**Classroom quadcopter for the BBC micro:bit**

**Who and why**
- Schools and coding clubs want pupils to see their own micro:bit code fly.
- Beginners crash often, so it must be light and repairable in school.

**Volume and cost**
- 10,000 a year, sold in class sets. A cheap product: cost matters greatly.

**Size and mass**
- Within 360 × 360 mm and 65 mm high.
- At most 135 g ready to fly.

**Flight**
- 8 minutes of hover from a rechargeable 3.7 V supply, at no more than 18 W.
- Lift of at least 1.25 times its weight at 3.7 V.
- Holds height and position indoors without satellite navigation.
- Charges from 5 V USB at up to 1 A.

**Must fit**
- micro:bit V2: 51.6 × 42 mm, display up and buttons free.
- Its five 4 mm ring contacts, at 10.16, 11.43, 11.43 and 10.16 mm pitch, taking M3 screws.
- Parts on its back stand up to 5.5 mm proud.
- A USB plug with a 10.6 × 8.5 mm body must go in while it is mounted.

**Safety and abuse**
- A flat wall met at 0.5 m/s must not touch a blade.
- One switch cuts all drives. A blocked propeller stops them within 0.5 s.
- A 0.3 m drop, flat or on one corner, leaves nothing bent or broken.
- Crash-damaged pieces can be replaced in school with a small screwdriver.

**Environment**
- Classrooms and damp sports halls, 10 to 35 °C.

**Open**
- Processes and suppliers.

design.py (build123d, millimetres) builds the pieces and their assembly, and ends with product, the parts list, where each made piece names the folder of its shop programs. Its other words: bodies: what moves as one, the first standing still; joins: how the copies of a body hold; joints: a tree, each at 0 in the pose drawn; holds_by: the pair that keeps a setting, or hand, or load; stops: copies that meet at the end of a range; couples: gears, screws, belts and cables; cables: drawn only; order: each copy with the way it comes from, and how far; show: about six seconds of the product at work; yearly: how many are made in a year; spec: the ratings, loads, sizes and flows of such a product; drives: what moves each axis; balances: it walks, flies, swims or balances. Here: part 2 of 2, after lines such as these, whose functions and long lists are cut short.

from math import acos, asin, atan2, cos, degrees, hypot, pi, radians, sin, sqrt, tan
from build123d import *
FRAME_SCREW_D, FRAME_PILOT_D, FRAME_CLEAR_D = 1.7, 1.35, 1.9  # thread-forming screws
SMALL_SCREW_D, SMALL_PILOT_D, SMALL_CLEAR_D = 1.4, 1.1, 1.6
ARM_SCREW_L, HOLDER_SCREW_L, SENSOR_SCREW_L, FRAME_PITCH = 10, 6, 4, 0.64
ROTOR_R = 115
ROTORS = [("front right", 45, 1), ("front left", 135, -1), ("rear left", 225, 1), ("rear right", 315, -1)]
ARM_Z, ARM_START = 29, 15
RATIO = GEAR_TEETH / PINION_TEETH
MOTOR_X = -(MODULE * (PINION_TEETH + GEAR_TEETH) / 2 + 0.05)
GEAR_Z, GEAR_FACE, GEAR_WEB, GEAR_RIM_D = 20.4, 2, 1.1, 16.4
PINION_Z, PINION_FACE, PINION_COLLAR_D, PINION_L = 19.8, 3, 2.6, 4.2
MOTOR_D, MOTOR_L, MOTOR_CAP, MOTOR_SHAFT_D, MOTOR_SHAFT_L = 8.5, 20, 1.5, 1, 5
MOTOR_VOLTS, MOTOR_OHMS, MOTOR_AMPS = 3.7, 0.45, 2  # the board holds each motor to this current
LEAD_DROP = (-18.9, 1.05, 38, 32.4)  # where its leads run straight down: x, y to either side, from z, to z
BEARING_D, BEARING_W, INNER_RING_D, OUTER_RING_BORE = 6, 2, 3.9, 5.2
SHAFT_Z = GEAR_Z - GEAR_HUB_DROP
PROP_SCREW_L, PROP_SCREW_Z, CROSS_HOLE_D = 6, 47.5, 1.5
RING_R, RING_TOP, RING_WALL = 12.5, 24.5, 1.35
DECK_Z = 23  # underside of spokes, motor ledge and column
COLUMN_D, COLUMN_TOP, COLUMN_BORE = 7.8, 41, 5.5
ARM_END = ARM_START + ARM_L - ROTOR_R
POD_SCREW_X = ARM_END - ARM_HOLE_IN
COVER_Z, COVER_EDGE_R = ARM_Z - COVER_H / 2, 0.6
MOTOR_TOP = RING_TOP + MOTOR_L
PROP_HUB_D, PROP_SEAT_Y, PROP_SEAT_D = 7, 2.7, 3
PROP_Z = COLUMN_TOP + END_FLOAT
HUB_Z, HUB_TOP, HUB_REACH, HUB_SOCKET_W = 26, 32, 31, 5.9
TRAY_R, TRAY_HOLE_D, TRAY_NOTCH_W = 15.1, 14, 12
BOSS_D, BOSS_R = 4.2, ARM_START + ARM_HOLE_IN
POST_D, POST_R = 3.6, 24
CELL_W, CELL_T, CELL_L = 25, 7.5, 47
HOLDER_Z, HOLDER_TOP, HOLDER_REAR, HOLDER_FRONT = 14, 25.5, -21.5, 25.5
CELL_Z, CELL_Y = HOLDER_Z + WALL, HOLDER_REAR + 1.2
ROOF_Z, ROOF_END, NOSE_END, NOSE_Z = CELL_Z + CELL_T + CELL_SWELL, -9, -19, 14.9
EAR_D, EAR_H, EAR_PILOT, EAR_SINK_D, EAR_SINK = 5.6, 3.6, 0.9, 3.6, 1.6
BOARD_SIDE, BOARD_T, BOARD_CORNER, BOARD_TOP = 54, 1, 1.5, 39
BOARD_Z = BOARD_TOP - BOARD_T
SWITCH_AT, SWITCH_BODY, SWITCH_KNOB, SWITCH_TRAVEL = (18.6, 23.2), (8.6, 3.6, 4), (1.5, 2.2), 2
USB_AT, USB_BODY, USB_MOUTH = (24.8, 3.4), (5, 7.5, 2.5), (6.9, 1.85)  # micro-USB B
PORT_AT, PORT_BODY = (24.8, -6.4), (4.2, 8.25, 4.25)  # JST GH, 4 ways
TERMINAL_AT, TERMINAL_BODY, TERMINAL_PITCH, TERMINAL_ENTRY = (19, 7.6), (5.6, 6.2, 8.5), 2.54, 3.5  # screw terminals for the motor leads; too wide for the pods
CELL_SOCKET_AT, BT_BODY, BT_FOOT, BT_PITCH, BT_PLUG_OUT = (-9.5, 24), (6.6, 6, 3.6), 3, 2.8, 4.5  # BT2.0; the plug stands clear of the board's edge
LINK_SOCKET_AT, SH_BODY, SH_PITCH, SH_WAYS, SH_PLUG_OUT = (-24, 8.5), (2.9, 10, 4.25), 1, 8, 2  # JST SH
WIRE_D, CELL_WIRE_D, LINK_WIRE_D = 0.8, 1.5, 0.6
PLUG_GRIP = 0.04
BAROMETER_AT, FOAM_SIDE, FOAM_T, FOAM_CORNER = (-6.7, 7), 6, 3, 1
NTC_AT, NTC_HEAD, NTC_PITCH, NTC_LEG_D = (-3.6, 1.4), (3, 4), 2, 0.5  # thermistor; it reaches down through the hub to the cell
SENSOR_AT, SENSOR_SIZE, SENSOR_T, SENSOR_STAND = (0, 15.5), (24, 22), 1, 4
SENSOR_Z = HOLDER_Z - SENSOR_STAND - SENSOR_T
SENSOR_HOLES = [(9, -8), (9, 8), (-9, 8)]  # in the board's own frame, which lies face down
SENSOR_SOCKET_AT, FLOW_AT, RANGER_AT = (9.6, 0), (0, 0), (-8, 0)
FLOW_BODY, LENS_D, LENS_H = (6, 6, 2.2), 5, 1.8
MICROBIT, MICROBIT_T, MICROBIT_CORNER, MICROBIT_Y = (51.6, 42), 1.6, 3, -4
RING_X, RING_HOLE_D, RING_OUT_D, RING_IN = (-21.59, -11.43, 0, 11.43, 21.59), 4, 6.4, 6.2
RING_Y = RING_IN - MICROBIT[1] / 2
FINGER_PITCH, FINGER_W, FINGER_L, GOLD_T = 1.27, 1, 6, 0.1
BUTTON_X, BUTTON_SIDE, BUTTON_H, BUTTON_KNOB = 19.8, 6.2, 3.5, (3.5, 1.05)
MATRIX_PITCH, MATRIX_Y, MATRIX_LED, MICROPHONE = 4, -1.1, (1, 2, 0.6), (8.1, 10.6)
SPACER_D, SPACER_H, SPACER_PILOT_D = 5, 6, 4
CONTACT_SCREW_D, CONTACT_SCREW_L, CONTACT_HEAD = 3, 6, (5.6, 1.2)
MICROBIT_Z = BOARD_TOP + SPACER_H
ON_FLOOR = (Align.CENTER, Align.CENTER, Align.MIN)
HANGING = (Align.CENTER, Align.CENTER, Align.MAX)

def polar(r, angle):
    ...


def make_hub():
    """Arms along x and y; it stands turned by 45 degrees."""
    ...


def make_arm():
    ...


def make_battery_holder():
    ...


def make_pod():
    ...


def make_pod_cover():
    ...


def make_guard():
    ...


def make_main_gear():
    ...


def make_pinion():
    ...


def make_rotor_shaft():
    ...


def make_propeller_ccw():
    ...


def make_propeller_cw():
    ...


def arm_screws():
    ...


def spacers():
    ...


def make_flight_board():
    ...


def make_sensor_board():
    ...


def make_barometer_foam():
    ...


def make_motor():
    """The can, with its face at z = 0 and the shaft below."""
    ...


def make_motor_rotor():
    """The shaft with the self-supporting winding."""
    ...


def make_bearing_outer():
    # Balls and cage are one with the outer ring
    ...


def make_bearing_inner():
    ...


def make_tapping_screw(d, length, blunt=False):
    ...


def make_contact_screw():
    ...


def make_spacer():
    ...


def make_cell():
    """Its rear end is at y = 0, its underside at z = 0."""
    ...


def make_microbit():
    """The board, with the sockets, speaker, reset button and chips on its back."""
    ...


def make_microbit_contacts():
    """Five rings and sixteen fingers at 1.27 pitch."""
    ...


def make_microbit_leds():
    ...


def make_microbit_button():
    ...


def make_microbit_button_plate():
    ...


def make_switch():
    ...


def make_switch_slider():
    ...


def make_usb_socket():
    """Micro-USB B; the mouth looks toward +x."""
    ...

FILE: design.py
def shroud(size, depth):
    """A keyed socket that stands on z = 0 and is open at the top."""
    with BuildPart() as socket:
        Box(*size, align=ON_FLOOR)
        with Locations((0, 0, size[2])):
            Box(size[0] - 1, size[1] - 1, depth, align=HANGING, mode=Mode.SUBTRACT)
            Box(size[0] / 2, 1.2, depth, align=(Align.MIN, Align.CENTER, Align.MAX), mode=Mode.SUBTRACT)
    return socket.part


def plug(size, depth, out):
    """The plug for that socket, in the same frame."""
    with BuildPart() as housing:
        with Locations((0, 0, size[2])):
            Box(size[0] - 1, size[1] - 1 + PLUG_GRIP, depth, align=HANGING)
            Box(size[0] / 2, 1.1, depth, align=(Align.MIN, Align.CENTER, Align.MAX))
            Box(size[0], size[1], out, align=ON_FLOOR)
    return housing.part


def make_port_socket():
    return shroud((PORT_BODY[2], PORT_BODY[1], PORT_BODY[0]), 3)


def make_motor_terminal():
    """It stands on z = 0; the leads enter from -y, and the screws are at the top."""
    with BuildPart() as terminal:
        Box(*TERMINAL_BODY, align=ON_FLOOR)
        for x in (-TERMINAL_PITCH / 2, TERMINAL_PITCH / 2):
            with Locations((x, 0, TERMINAL_BODY[2])):
                Cylinder(1, 1, align=HANGING, mode=Mode.SUBTRACT)
            with Locations((x, -TERMINAL_BODY[1] / 2, TERMINAL_ENTRY)):
                Box(1.6, 2, 1.6, mode=Mode.SUBTRACT)
    return terminal.part


def make_cell_socket():
    """Its foot, toward -x, stands on the board."""
    with BuildPart() as socket:
        add(shroud((BT_BODY[2], BT_BODY[0], BT_BODY[1]), 4))
        with Locations((-BT_BODY[2] / 2, 0, 0)):
            Box(BT_FOOT, BT_BODY[0], BT_BODY[1] - 1, align=(Align.MAX, Align.CENTER, Align.MIN))
    return socket.part


def make_cell_plug():
    return plug((BT_BODY[2], BT_BODY[0], BT_BODY[1]), 4, BT_PLUG_OUT)


def make_link_socket():
    return shroud(SH_BODY, 3)


def make_link_plug():
    return plug(SH_BODY, 3, SH_PLUG_OUT)


def make_thermistor():
    """Its legs stand on z = 0; its head ends level with the bay's roof."""
    (d, long), high = NTC_HEAD, BOARD_Z - ROOF_Z
    with BuildPart() as thermistor:
        with Locations((0, 0, high)):
            Cylinder(d / 2, long, align=HANGING)
        fillet(thermistor.edges().sort_by(Axis.Z)[-1], d / 3)
        with GridLocations(NTC_PITCH, 0, 2, 1):
            Cylinder(NTC_LEG_D / 2, high - long, align=ON_FLOOR)
    return thermistor.part


def make_flow_camera():
    with BuildPart() as camera:
        Box(*FLOW_BODY, align=ON_FLOOR)
        with Locations((0, 0, FLOW_BODY[2])):
            Cylinder(LENS_D / 2, LENS_H, align=ON_FLOOR)
            with Locations((0, 0, LENS_H)):
                Cone(0.6, 1.6, 0.8, align=HANGING, mode=Mode.SUBTRACT)
    return camera.part


# ======== Places

ARMS = [Rot(0, 0, angle) for _, angle, _ in ROTORS]
PODS = [arm * Pos(ROTOR_R, 0, 0) for arm in ARMS]
SPINS = [pod * Rot(0, 0, 90) for pod in PODS]
BEARINGS = [pod * Pos(0, 0, z) for pod in PODS for z in (DECK_Z, COLUMN_TOP - BEARING_W)]
FLIP = Rot(0, 180, 0)
TERMINALS = [Pos(TERMINAL_AT[0] * x, TERMINAL_AT[1] * y, BOARD_Z) * Rot(0, 0, 90 - 90 * y) * FLIP for x, y in ((1, 1), (-1, 1), (-1, -1), (1, -1))]
CELL_SOCKET = Location(Plane((CELL_SOCKET_AT[0], CELL_SOCKET_AT[1] - BT_BODY[1] / 2, BOARD_Z - BT_FOOT - BT_BODY[2] / 2), (0, 0, -1), (0, 1, 0)))
PORT = Location(Plane((PORT_AT[0] - PORT_BODY[0] / 2, PORT_AT[1], BOARD_TOP + PORT_BODY[2] / 2), (0, 0, -1), (1, 0, 0)))
SENSOR = Pos(*SENSOR_AT, SENSOR_Z + SENSOR_T) * FLIP
LINK_SOCKETS = [Pos(*LINK_SOCKET_AT, BOARD_Z) * FLIP,
                SENSOR * Location(Plane((SENSOR_SOCKET_AT[0] - SH_BODY[2] / 2, SENSOR_SOCKET_AT[1], SENSOR_T + SH_BODY[0] / 2), (0, 0, 1), (1, 0, 0)))]
BIT = Pos(0, MICROBIT_Y, MICROBIT_Z)
BIT_FACE = BIT * Pos(0, 0, MICROBIT_T)


def motor_pin(k, pole):
    """Where a motor terminal clamps its plus (pole 1) or its switched minus (pole -1)."""
    return (TERMINALS[k] * Pos(pole * TERMINAL_PITCH / 2, 1 - TERMINAL_BODY[1] / 2, TERMINAL_ENTRY)).position


if __name__ == "__main__":
    hub, arm, holder = make_hub(), make_arm(), make_battery_holder()
    pod, cover, guard = make_pod(), make_pod_cover(), make_guard()
    gear, pinion, shaft = make_main_gear(), make_pinion(), make_rotor_shaft()
    ccw, cw = make_propeller_ccw(), make_propeller_cw()
    motor, motor_rotor, outer, inner = make_motor(), make_motor_rotor(), make_bearing_outer(), make_bearing_inner()
    arm_screw, holder_screw = make_tapping_screw(FRAME_SCREW_D, ARM_SCREW_L, blunt=True), make_tapping_screw(FRAME_SCREW_D, HOLDER_SCREW_L)
    prop_screw, sensor_screw = (make_tapping_screw(SMALL_SCREW_D, length) for length in (PROP_SCREW_L, SENSOR_SCREW_L))
    contact_screw, spacer = make_contact_screw(), make_spacer()
    terminal, link_socket, link_plug = make_motor_terminal(), make_link_socket(), make_link_plug()
    button, button_plate = make_microbit_button(), make_microbit_button_plate()
    assembly = Compound(children=[
        Rot(0, 0, 45) * hub,  # Hub-1
        Location() * holder,  # Battery holder-1
        *[place * Pos(ARM_START, 0, ARM_Z) * arm for place in ARMS],  # Arm
        *[place * pod for place in PODS],  # Pod
        *[place * cover for place in PODS],  # Pod cover
        *[place * guard for place in PODS],  # Guard
        *[place * Pos(MOTOR_X, 0, RING_TOP) * motor for place in PODS[1::2]],  # Motor
        *[place * Pos(MOTOR_X, 0, RING_TOP) * motor_rotor for place in PODS[1::2]],  # Motor rotor
        *[place * Pos(MOTOR_X, 0, RING_TOP) * motor for place in PODS[::2]],  # Reverse motor
        *[place * Pos(MOTOR_X, 0, RING_TOP) * motor_rotor for place in PODS[::2]],  # Reverse motor rotor
        *[place * Pos(MOTOR_X, 0, PINION_Z) * pinion for place in PODS],  # Pinion
        *[place * Pos(0, 0, GEAR_Z) * gear for place in SPINS],  # Main gear
        *[place * Pos(0, 0, SHAFT_Z) * shaft for place in SPINS],  # Rotor shaft
        *[place * outer for place in BEARINGS],  # Bearing outer ring
        *[place * inner for place in BEARINGS],  # Bearing inner ring
        SPINS[0] * Pos(0, 0, PROP_Z) * ccw,  # White propeller CCW-1
        SPINS[1] * Pos(0, 0, PROP_Z) * cw,  # White propeller CW-1
        SPINS[2] * Pos(0, 0, PROP_Z) * ccw,  # Black propeller CCW-1
        SPINS[3] * Pos(0, 0, PROP_Z) * cw,  # Black propeller CW-1
        *[place * Pos(0, PROP_SEAT_Y, PROP_SCREW_Z) * Rot(-90, 0, 0) * prop_screw for place in SPINS],  # Propeller screw
        *[place * Pos(POD_SCREW_X, 0, COVER_Z + 0.2) * FLIP * arm_screw for place in PODS],  # Pod screw
        *[Pos(*at, BOARD_TOP) * arm_screw for at in arm_screws()],  # Board screw
        *[place * Pos(POST_R, 0, HOLDER_Z + EAR_SINK) * FLIP * holder_screw for place in ARMS],  # Holder screw
        Pos(0, CELL_Y, CELL_Z) * make_cell(),  # Battery-1
        Pos(0, 0, BOARD_Z) * make_flight_board(),  # Flight board-1
        Pos(*BAROMETER_AT, BOARD_TOP) * make_barometer_foam(),  # Barometer foam-1
        Pos(*NTC_AT, BOARD_Z) * FLIP * make_thermistor(),  # Cell thermistor-1
        Pos(*SWITCH_AT, BOARD_TOP) * make_switch(),  # Power switch-1
        Pos(SWITCH_AT[0] - SWITCH_TRAVEL / 2, SWITCH_AT[1], BOARD_TOP) * make_switch_slider(),  # Power switch slider-1
        Pos(*USB_AT, BOARD_TOP) * make_usb_socket(),  # USB socket-1
        PORT * make_port_socket(),  # Programming socket-1
        *[place * terminal for place in TERMINALS],  # Motor terminal
        CELL_SOCKET * make_cell_socket(),  # Battery socket-1
        CELL_SOCKET * make_cell_plug(),  # Battery plug-1
        *[place * link_socket for place in LINK_SOCKETS],  # Sensor socket
        *[place * link_plug for place in LINK_SOCKETS],  # Sensor plug
        SENSOR * make_sensor_board(),  # Sensor board-1
        SENSOR * Pos(*FLOW_AT, SENSOR_T) * make_flow_camera(),  # Flow camera-1
        *[SENSOR * Pos(*at, SENSOR_T) * sensor_screw for at in SENSOR_HOLES],  # Sensor screw
        *[Pos(*at, BOARD_TOP) * spacer for at in spacers()],  # Spacer
        BIT * make_microbit(),  # Microbit-1
        BIT_FACE * make_microbit_contacts(),  # Microbit contacts-1
        BIT_FACE * Pos(0, MATRIX_Y, 0) * make_microbit_leds(),  # Microbit LED matrix-1
        *[BIT_FACE * Pos(side * BUTTON_X, 0, 0) * button for side in (-1, 1)],  # Microbit button
        *[BIT_FACE * Pos(side * BUTTON_X, 0, BUTTON_H) * button_plate for side in (-1, 1)],  # Microbit button plate
        *[BIT_FACE * Pos(x, RING_Y, GOLD_T) * contact_screw for x in RING_X],  # Contact screw
    ])


def spot(place, x, y, z):
    """A point of that frame, in the product's."""
    return [round(v, 3) for v in (place * Pos(x, y, z)).position]


def way(place, x, y, z):
    """A direction of that frame, in the product's."""
    return [round(v, 4) for v in (place * Pos(x, y, z)).position - place.position]


UP, DOWN = [0, 0, 1], [0, 0, -1]
PROPELLERS = ["White propeller CCW-1", "White propeller CW-1", "Black propeller CCW-1", "Black propeller CW-1"]
FOUR = [(k + 1, name, turn, PODS[k]) for k, (name, _, turn) in enumerate(ROTORS)]
MICROBIT_PARTS = ["Microbit-1", "Microbit contacts-1", "Microbit LED matrix-1", "Microbit button-1", "Microbit button-2", "Microbit button plate-1", "Microbit button plate-2"]
MOTORS, ARMATURES = ([f"{kind}{part}-{n}" for n in (1, 2) for kind in ("Reverse motor", "Motor")] for part in ("", " rotor"))
MOTOR_NAME, REVERSE_NAME = (f"coreless brushed motor 8520, {MOTOR_VOLTS} V, {MOTOR_AMPS} A, {MOTOR_OHMS} ohm, 14000 rpm/V, 1 mm knurled shaft, {kind}"
                            for kind in ("clockwise, red plus and blue leads 130 mm long", "anticlockwise, white plus and black leads 130 mm long"))
BEARING_NAME = "ball bearing MR63, open, 3 x 6 x 2"
MICROBIT_NAME = "BBC micro:bit V2 computer module, 3 V"
SWITCH_NAME = "slide switch SS12D00, SPDT, 0.3 A"


def many(name, count):
    return [f"{name}-{k + 1}" for k in range(count)]


def cable(d, colour, points):
    return {"d": d, "finish": colour, "through": [["frame", spot(place, *at), way(place, *to)] for place, at, to in points]}


def motor_lead(k, pole, colour):
    """From the motor's end cap down the fin and the well, along the arm, over an arch of slack in the hub's tray, to its clamp."""
    pod, arm, floor = PODS[k], ARMS[k], Location()
    (x, y, top, low), pin = LEAD_DROP, motor_pin(k, pole)
    sx, sy = (1 if v > 0 else -1 for v in (pin.X, pin.Y))
    side, lane = 0.6 * pole, 0.6 * pole * sx * sy
    return cable(WIRE_D, f"{colour} plastic", [
        (pod, (MOTOR_X - MOTOR_D / 2 + 0.1, 0.6 * pole, MOTOR_TOP - 1.6), (-1, 0, -0.3)),
        (pod, (x, pole * y, top), DOWN),
        (pod, (x, pole * y, low), DOWN),
        (pod, (ARM_END + 0.4, side, ARM_Z + 0.6), (-1, 0, 0)),
        (pod, (POD_SCREW_X, side, ARM_Z + 0.75), (-1, 0, 0)),
        (arm, (BOSS_R, side, ARM_Z - 0.6), (-1, 0, 0)),
        (arm, (TRAY_R - 3, side, ARM_Z - 0.6), (-1, 0, 0)),
        (arm, (TRAY_R - 6.5, side, HUB_TOP), UP),
        (floor, (sx * 8, sy * (4 + lane), BOARD_Z - 2), (sx, -0.6 * sy, 0)),
        (floor, (sx * 14, sy * (1.8 + lane), pin.Z), (sx, 0, 0)),
        (floor, tuple(pin), (0, sy, 0))])


def cell_lead(side, colour):
    x, front = CELL_SOCKET_AT[0] + side * BT_PITCH / 2, CELL_Y + CELL_L
    low, high = CELL_Z + CELL_T / 2, BOARD_Z - BT_FOOT - BT_BODY[2] / 2
    back = CELL_SOCKET_AT[1] + BT_BODY[1] / 2 + BT_PLUG_OUT
    return {"d": CELL_WIRE_D, "finish": f"{colour} rubber", "through": [
        ["frame", [x, front, low], [0, 1, 0]], ["frame", [x, back + 5.5, (low + high) / 2], UP], ["frame", [x, back, high], [0, -1, 0]]]}


def link_wire(k):
    """One core of the ribbon, which lies against the holder's front left ear."""
    y, top = (k - (SH_WAYS - 1) / 2) * SH_PITCH, SH_BODY[2] + SH_PLUG_OUT
    start, end = spot(LINK_SOCKETS[0], 0, y, top), spot(LINK_SOCKETS[1], 0, -y, top)
    ear = polar(POST_R, 135)[0] - EAR_D / 2 - LINK_WIRE_D
    return {"d": LINK_WIRE_D, "finish": "black plastic", "through": [["frame", start, DOWN], ["frame", [ear, end[1], HOLDER_Z + 2], DOWN], ["frame", end, [1, 0, 0]]]}


def drive_steps(n, pod):
    """One pod, built aside, and the arm that it goes on."""
    lower, upper = ([f"Bearing outer ring-{k}", f"Bearing inner ring-{k}"] for k in (2 * n - 1, 2 * n))
    inward, outward = way(pod, -1, 0, 0), way(pod, 1, 0, 0)
    return [
        {"group": f"shaft {n}", "steps": [{"put": [f"Rotor shaft-{n}"]}, {"put": [f"Main gear-{n}"], "from": DOWN, "travel": 10}]},
        {"group": f"motor {n}", "steps": [{"put": [MOTORS[n - 1], ARMATURES[n - 1]]}, {"put": [f"Pinion-{n}"], "from": DOWN, "travel": 8}]},
        {"group": f"drive {n}", "steps": [
            {"put": [f"Pod-{n}"]},
            {"put": lower, "from": DOWN, "travel": 30},
            {"put": upper, "from": UP, "travel": 10},
            {"put": [f"@motor {n}"], "from": UP, "travel": 35},
            {"put": [f"Guard-{n}"], "from": UP, "travel": 25},
            # The shaft stays in the gripper, through the open foot, until the propeller is on and pinned
            {"put": [f"@shaft {n}"], "from": DOWN, "travel": 55},
            {"put": [PROPELLERS[n - 1]], "from": UP, "travel": 20},
            {"put": [f"Propeller screw-{n}"], "from": inward, "travel": 15}]},
        {"put": [f"Arm-{n}"], "from": outward, "travel": 20},
        {"put": [f"Pod cover-{n}"], "from": outward, "travel": 20},
        # The motor's leads go ahead of the pod, through the arm into the hub's tray
        {"put": [f"@drive {n}"], "from": outward, "travel": 25},
        {"put": [f"Pod screw-{n}"], "from": DOWN, "travel": 22}]


def made(folder, material, finish):
    return {"folder": folder, "material": material, "finish": finish}


def bought(name, finish, material, grams, **more):
    return {"bought": name, "finish": finish, "material": material, "grams": grams, **more}


product = {
    "name": "Micro:bit quadcopter",
    "yearly": 10000,
    "pieces": {
        "Hub": made("hub", "ABS", "black plastic"),
        "Battery holder": made("battery_holder", "ABS", "black plastic"),
        "Arm": made("arm", "aluminium 6063-T6", "aluminium"),
        "Pod": made("pod", "PA6", "black plastic"),
        "Pod cover": made("pod_cover", "PA6", "black plastic"),
        "Guard": made("guard", "PP-GF30", "black plastic"),
        "Pinion": made("pinion", "PA6", "white plastic"),
        "Main gear": made("main_gear", "acetal (POM)", "white plastic"),
        "Rotor shaft": made("rotor_shaft", "stainless steel 304", "steel"),
        "White propeller CCW": made("propeller_ccw", "PP", "white plastic"),
        "White propeller CW": made("propeller_cw", "PP", "white plastic"),
        "Black propeller CCW": made("propeller_ccw", "PP", "#2b2e31 plastic"),
        "Black propeller CW": made("propeller_cw", "PP", "#2b2e31 plastic"),
        "Flight board": made("flight_board", "FR4", "black plastic"),
        "Sensor board": made("sensor_board", "FR4", "black plastic"),
        "Barometer foam": made("barometer_foam", "foam", "black foam"),
        # Each turns as its propeller does, seen from its shaft's end, with plus on its red or white lead
        "Motor": bought(MOTOR_NAME, "chrome", "steel", 4.1),
        "Motor rotor": bought(MOTOR_NAME, "copper", "copper", 0.8),
        "Reverse motor": bought(REVERSE_NAME, "chrome", "steel", 4.1),
        "Reverse motor rotor": bought(REVERSE_NAME, "copper", "copper", 0.8),
        "Cell thermistor": bought("NTC thermistor 10k, B 3435, epoxy head on insulated legs", "black plastic", "resin", 0.06),
        "Bearing outer ring": bought(BEARING_NAME, "steel", "steel", 0.14),
        "Bearing inner ring": bought(BEARING_NAME, "steel", "steel", 0.06),
        "Propeller screw": {"bought": f"TAPPING {SMALL_SCREW_D}x{PROP_SCREW_L}"},
        # These two form their threads in the boss and pin one wall of the arm; they are blunt, because the motor leads pass their ends
        **{name: bought(f"thread-forming screw {FRAME_SCREW_D} x {ARM_SCREW_L}, pan head, cross recess, blunt end", "zinc steel", "steel", 0.2,
                        threads=[{"male": True, "d": FRAME_SCREW_D, "pitch": -FRAME_PITCH, "from": [0, 0, 0], "to": [0, 0, -ARM_SCREW_L]}]) for name in ("Pod screw", "Board screw")},
        "Holder screw": {"bought": f"TAPPING {FRAME_SCREW_D}x{HOLDER_SCREW_L}"},
        "Sensor screw": {"bought": f"TAPPING {SMALL_SCREW_D}x{SENSOR_SCREW_L}"},
        "Contact screw": bought("wafer-head screw M3 x 6, cross recess, nickel-plated, with locking patch", "nickel", "steel", 0.48,
                                threads=[{"male": True, "d": CONTACT_SCREW_D, "pitch": 0.5, "from": [0, 0, 0], "to": [0, 0, -CONTACT_SCREW_L]}]),
        "Spacer": bought("solder-in round spacer M3 x 6, tinned brass", "nickel", "brass", 0.68,
                         threads=[{"male": False, "d": CONTACT_SCREW_D, "pitch": 0.5, "from": [0, 0, SPACER_H], "to": [0, 0, 0.1 - BOARD_T]}]),
        "Battery": bought("lithium-polymer battery 752545, 3.7 V 800 mAh 25C, 47 long with its 15 A protection circuit", "#e6e6e6 plastic", "aluminium laminate pouch", 19),
        "Power switch": bought(SWITCH_NAME, "steel", "steel", 0.3),
        "Power switch slider": bought(SWITCH_NAME, "black plastic", "acetal (POM)", 0.03),
        "USB socket": bought("micro-USB B socket, 5 V 1.8 A", "steel", "stainless steel", 0.25),
        "Programming socket": bought("JST GH socket SM04B-GHS-TB, 4 ways", "white plastic", "PA6", 0.15),
        "Motor terminal": bought("screw terminal block, 2 ways at 2.54, 6 A", "white plastic", "PA6", 0.9),
        "Battery socket": bought("BT2.0 socket, right-angle, 2 ways, 9 A", "white plastic", "PA6", 0.25),
        "Battery plug": bought("BT2.0 plug, 2 ways, 9 A", "white plastic", "PA6", 0.25),
        "Sensor socket": bought("JST SH socket, 8 ways, 1 A", "white plastic", "PA6", 0.15),
        "Sensor plug": bought("JST SH plug SHR-08V, 8 ways, 1 A", "white plastic", "PA6", 0.08),
        "Flow camera": bought("optical flow sensor PMW3901 with lens, 1.8 V 9 mA", "black plastic", "PC", 0.25),
        # The five names below are one bought micro:bit
        "Microbit": bought(MICROBIT_NAME, "#1c1e20 plastic", "FR4", 7.4),
        "Microbit contacts": bought(MICROBIT_NAME, "gold", "copper", 0.1),
        "Microbit LED matrix": bought(MICROBIT_NAME, "white plastic", "resin", 0.06),
        "Microbit button": bought(MICROBIT_NAME, "black plastic", "PA6", 0.17),
        "Microbit button plate": bought(MICROBIT_NAME, "steel", "stainless steel", 0.05),
    },
    # The bearings' inner rings are a sliding fit on the shaft, and turn with it by friction
    "bodies": {
        "frame": ["Hub-1"],
        **{f"{name} rotor": [f"Rotor shaft-{n}", f"Main gear-{n}", PROPELLERS[n - 1], f"Propeller screw-{n}", f"Bearing inner ring-{2 * n - 1}", f"Bearing inner ring-{2 * n}"] for n, name, _, _ in FOUR},
        **{f"{name} armature": [ARMATURES[n - 1], f"Pinion-{n}"] for n, name, _, _ in FOUR},
        "slider": ["Power switch slider-1"],
    },
    "joins": [
        *[[f"{a}-{n}", f"{b}-{n}", "press"] for n, *_ in FOUR for a, b in (("Guard", "Pod"), ("Main gear", "Rotor shaft"))],
        *[[a, b, "press"] for n, *_ in FOUR for a, b in ((MOTORS[n - 1], f"Pod-{n}"), (f"Pinion-{n}", ARMATURES[n - 1]), (PROPELLERS[n - 1], f"Rotor shaft-{n}"))],
        *[[f"Arm-{n}", host, "press"] for n, *_ in FOUR for host in ("Hub-1", f"Pod-{n}")],
        *[[f"Guard-{n}", f"Pod-{n}", "snap"] for n, *_ in FOUR],
        *[[f"Bearing outer ring-{k}", f"Pod-{(k + 1) // 2}", "press"] for k in range(1, 9)],
        *[[part, "Flight board-1", "solder"] for part in (*many("Spacer", 5), *many("Motor terminal", 4), "Battery socket-1", "Sensor socket-1", "Power switch-1", "USB socket-1", "Programming socket-1", "Cell thermistor-1")],
        *[[part, "Sensor board-1", "solder"] for part in ("Sensor socket-2", "Flow camera-1")],
        # The plugs go in and out by hand, against their contacts' springs and detents
        *[[f"{kind} plug-{n + 1}", f"{kind} socket-{n + 1}", "press"] for kind, count in (("Battery", 1), ("Sensor", 2)) for n in range(count)],
        # Self-adhesive at its rim only, so that the barometer breathes through it
        ["Barometer foam-1", "Flight board-1", "glue"],
        ["Battery-1", "Battery holder-1", "snap"],
    ],
    "joints": [
        *[{"name": f"{name} rotor", "type": "hinge", "on": "frame", "moves": f"{name} rotor", "at": spot(pod, 0, 0, COLUMN_TOP - BEARING_W), "axis": UP} for _, name, _, pod in FOUR],
        *[{"name": f"{name} motor", "type": "hinge", "on": "frame", "moves": f"{name} armature", "at": spot(pod, MOTOR_X, 0, RING_TOP), "axis": UP} for _, name, _, pod in FOUR],
        {"name": "power", "type": "slide", "on": "frame", "moves": "slider", "at": [*SWITCH_AT, BOARD_TOP + 2.5], "axis": [1, 0, 0], "range": [0, SWITCH_TRAVEL],
         "holds_by": ["Power switch slider-1", "Power switch-1"]},  # by the switch's own detent
    ],
    "stops": [{"joint": "power", "at": at, "between": ["Power switch slider-1", "Power switch-1"]} for at in (0, SWITCH_TRAVEL)],
    "couples": [{"follows": f"{name} motor", "drive": f"{name} rotor", "ratio": -RATIO, "between": [f"Pinion-{n}", f"Main gear-{n}"]} for n, name, _, _ in FOUR],
    # 0.68 mN m an ampere, less 0.12 A of no-load current, through 5.82:1 at 85%: hovering 120 g takes 4 mN m at 1.3 A and 4600 rpm.
    # With cell, fuse and leads each loop has 0.78 ohm: the four lift 1.4 times those 120 g at 3.7 V, and 1.6 times at the 2 A limit on a full cell
    "drives": [{"joint": f"{name} rotor", "by": [MOTORS[n - 1], ARMATURES[n - 1]], "rated": 0.004, "peak": 0.006, "speed": 33000} for n, name, _, _ in FOUR],
    "balances": True,

    # Rails
    #   CELL  3.7 V, 8 A peak: the cell's own protection circuit, red and black leads, BT2.0 plug, J1
    #   VBAT  CELL behind the 12 A fuse F1
    #   VAUX  CELL behind the 1.5 A fuse F2: the charger's output, and Q6
    #   VMOT  VBAT behind the main transistor Q5, which the slide switch SW1 turns on; off, it cuts all four drives, and R22 empties it in 0.3 s
    #   VBUS  micro-USB J7, 5 V, 0.8 A
    #   VSYS  VBUS through diode D10, or without a USB lead VAUX through Q6: regulator U4, lamp D9, and charger U5, which VBUS enables
    #   +3V3  regulator U4, enabled by VMOT, 0.25 A: controller U1, inertial sensor U2, barometer U3, corner lamps, sensor board
    #   RING  +3V3 through diode D11: the micro:bit, whose own USB therefore feeds nothing else
    #   +1V8  regulator on the sensor board, 10 mA: core of the flow camera
    # Loads and inputs
    #   motors: low-side transistors Q1 to Q4 with diodes D1 to D4; screw terminals J2 to J5, plus on the clamp marked +; the motor's own leads inside each arm
    #     blocked, one would draw 6 A: by shunts R23 to R26 the controller holds each to 2 A, and stops all four after 0.2 s of it
    #   charger: thermistor R31 on the cell stops it outside 0 to 45 C; with the switch off, D9 is lit until the cell is full
    #   flow camera (SPI) and ranger (I2C): eight wires to J6
    #   micro:bit: P0, P1, P2, 3 V and ground through the five spacers and their screws
    "cables": [
        *[motor_lead(n - 1, pole, colour) for n, _, turn, _ in FOUR for pole, colour in zip((1, -1), ("white", "black") if turn > 0 else ("red", "blue"))],
        cell_lead(-1, "red"), cell_lead(1, "black"),
        *[link_wire(k) for k in range(SH_WAYS)],
    ],
    "order": [
        {"put": ["Hub-1"]},
        *[step for n, _, _, pod in FOUR for step in drive_steps(n, pod)],
        {"group": "flight controller", "steps": [
            {"put": ["Flight board-1"]},
            {"put": [*many("Spacer", 5), "USB socket-1", "Programming socket-1"], "from": UP, "travel": 10},
            {"put": ["Power switch-1", "Power switch slider-1"], "from": UP, "travel": 10},
            {"put": [*many("Motor terminal", 4), "Battery socket-1", "Sensor socket-1", "Cell thermistor-1"], "from": DOWN, "travel": 10},
            {"put": ["Barometer foam-1"], "from": UP, "travel": 10}]},
        {"put": ["@flight controller"], "from": UP, "travel": 30},
        {"put": many("Board screw", 4), "from": UP, "travel": 20},
        # Now the motor leads are clamped in their terminals, from below
        {"group": "sensor module", "steps": [{"put": ["Sensor board-1"]}, {"put": ["Flow camera-1", "Sensor socket-2"], "from": DOWN, "travel": 10}]},
        {"group": "holder", "steps": [
            {"put": ["Battery holder-1"]},
            {"put": ["@sensor module"], "from": DOWN, "travel": 10},
            {"put": many("Sensor screw", len(SENSOR_HOLES)), "from": DOWN, "travel": 10}]},
        {"put": ["@holder"], "from": DOWN, "travel": 30},
        {"put": many("Holder screw", 4), "from": DOWN, "travel": 15},
        {"put": ["Sensor plug-1"], "from": DOWN, "travel": 30},
        {"put": ["Sensor plug-2"], "from": [-1, 0, 0], "travel": 20},
        {"put": MICROBIT_PARTS, "from": UP, "travel": 20},
        {"put": many("Contact screw", 5), "from": UP, "travel": 15},
        {"put": ["Battery-1"], "from": [0, 1, 0], "travel": 55},
        {"put": ["Battery plug-1"], "from": [0, 1, 0], "travel": 15},
    ],
    "show": [
        {"move": {"power": SWITCH_TRAVEL}, "seconds": 0.5},
        {"light": True, "seconds": 0.3},
        {"move": {f"{name} rotor": 360 * turn for _, name, turn, _ in FOUR}, "seconds": 1.2},
        {"move": {f"{name} rotor": 2160 * turn for _, name, turn, _ in FOUR}, "seconds": 2.2, "steady": True},
        {"move": {f"{name} rotor": 3960 * turn + 360 for _, name, turn, _ in FOUR}, "seconds": 2, "steady": True},
    ],
    "spec": {"size": [320, 320, None], "grams": 124, "volts": 3.7, "watts": 18, "run_hours": 0.133},
}
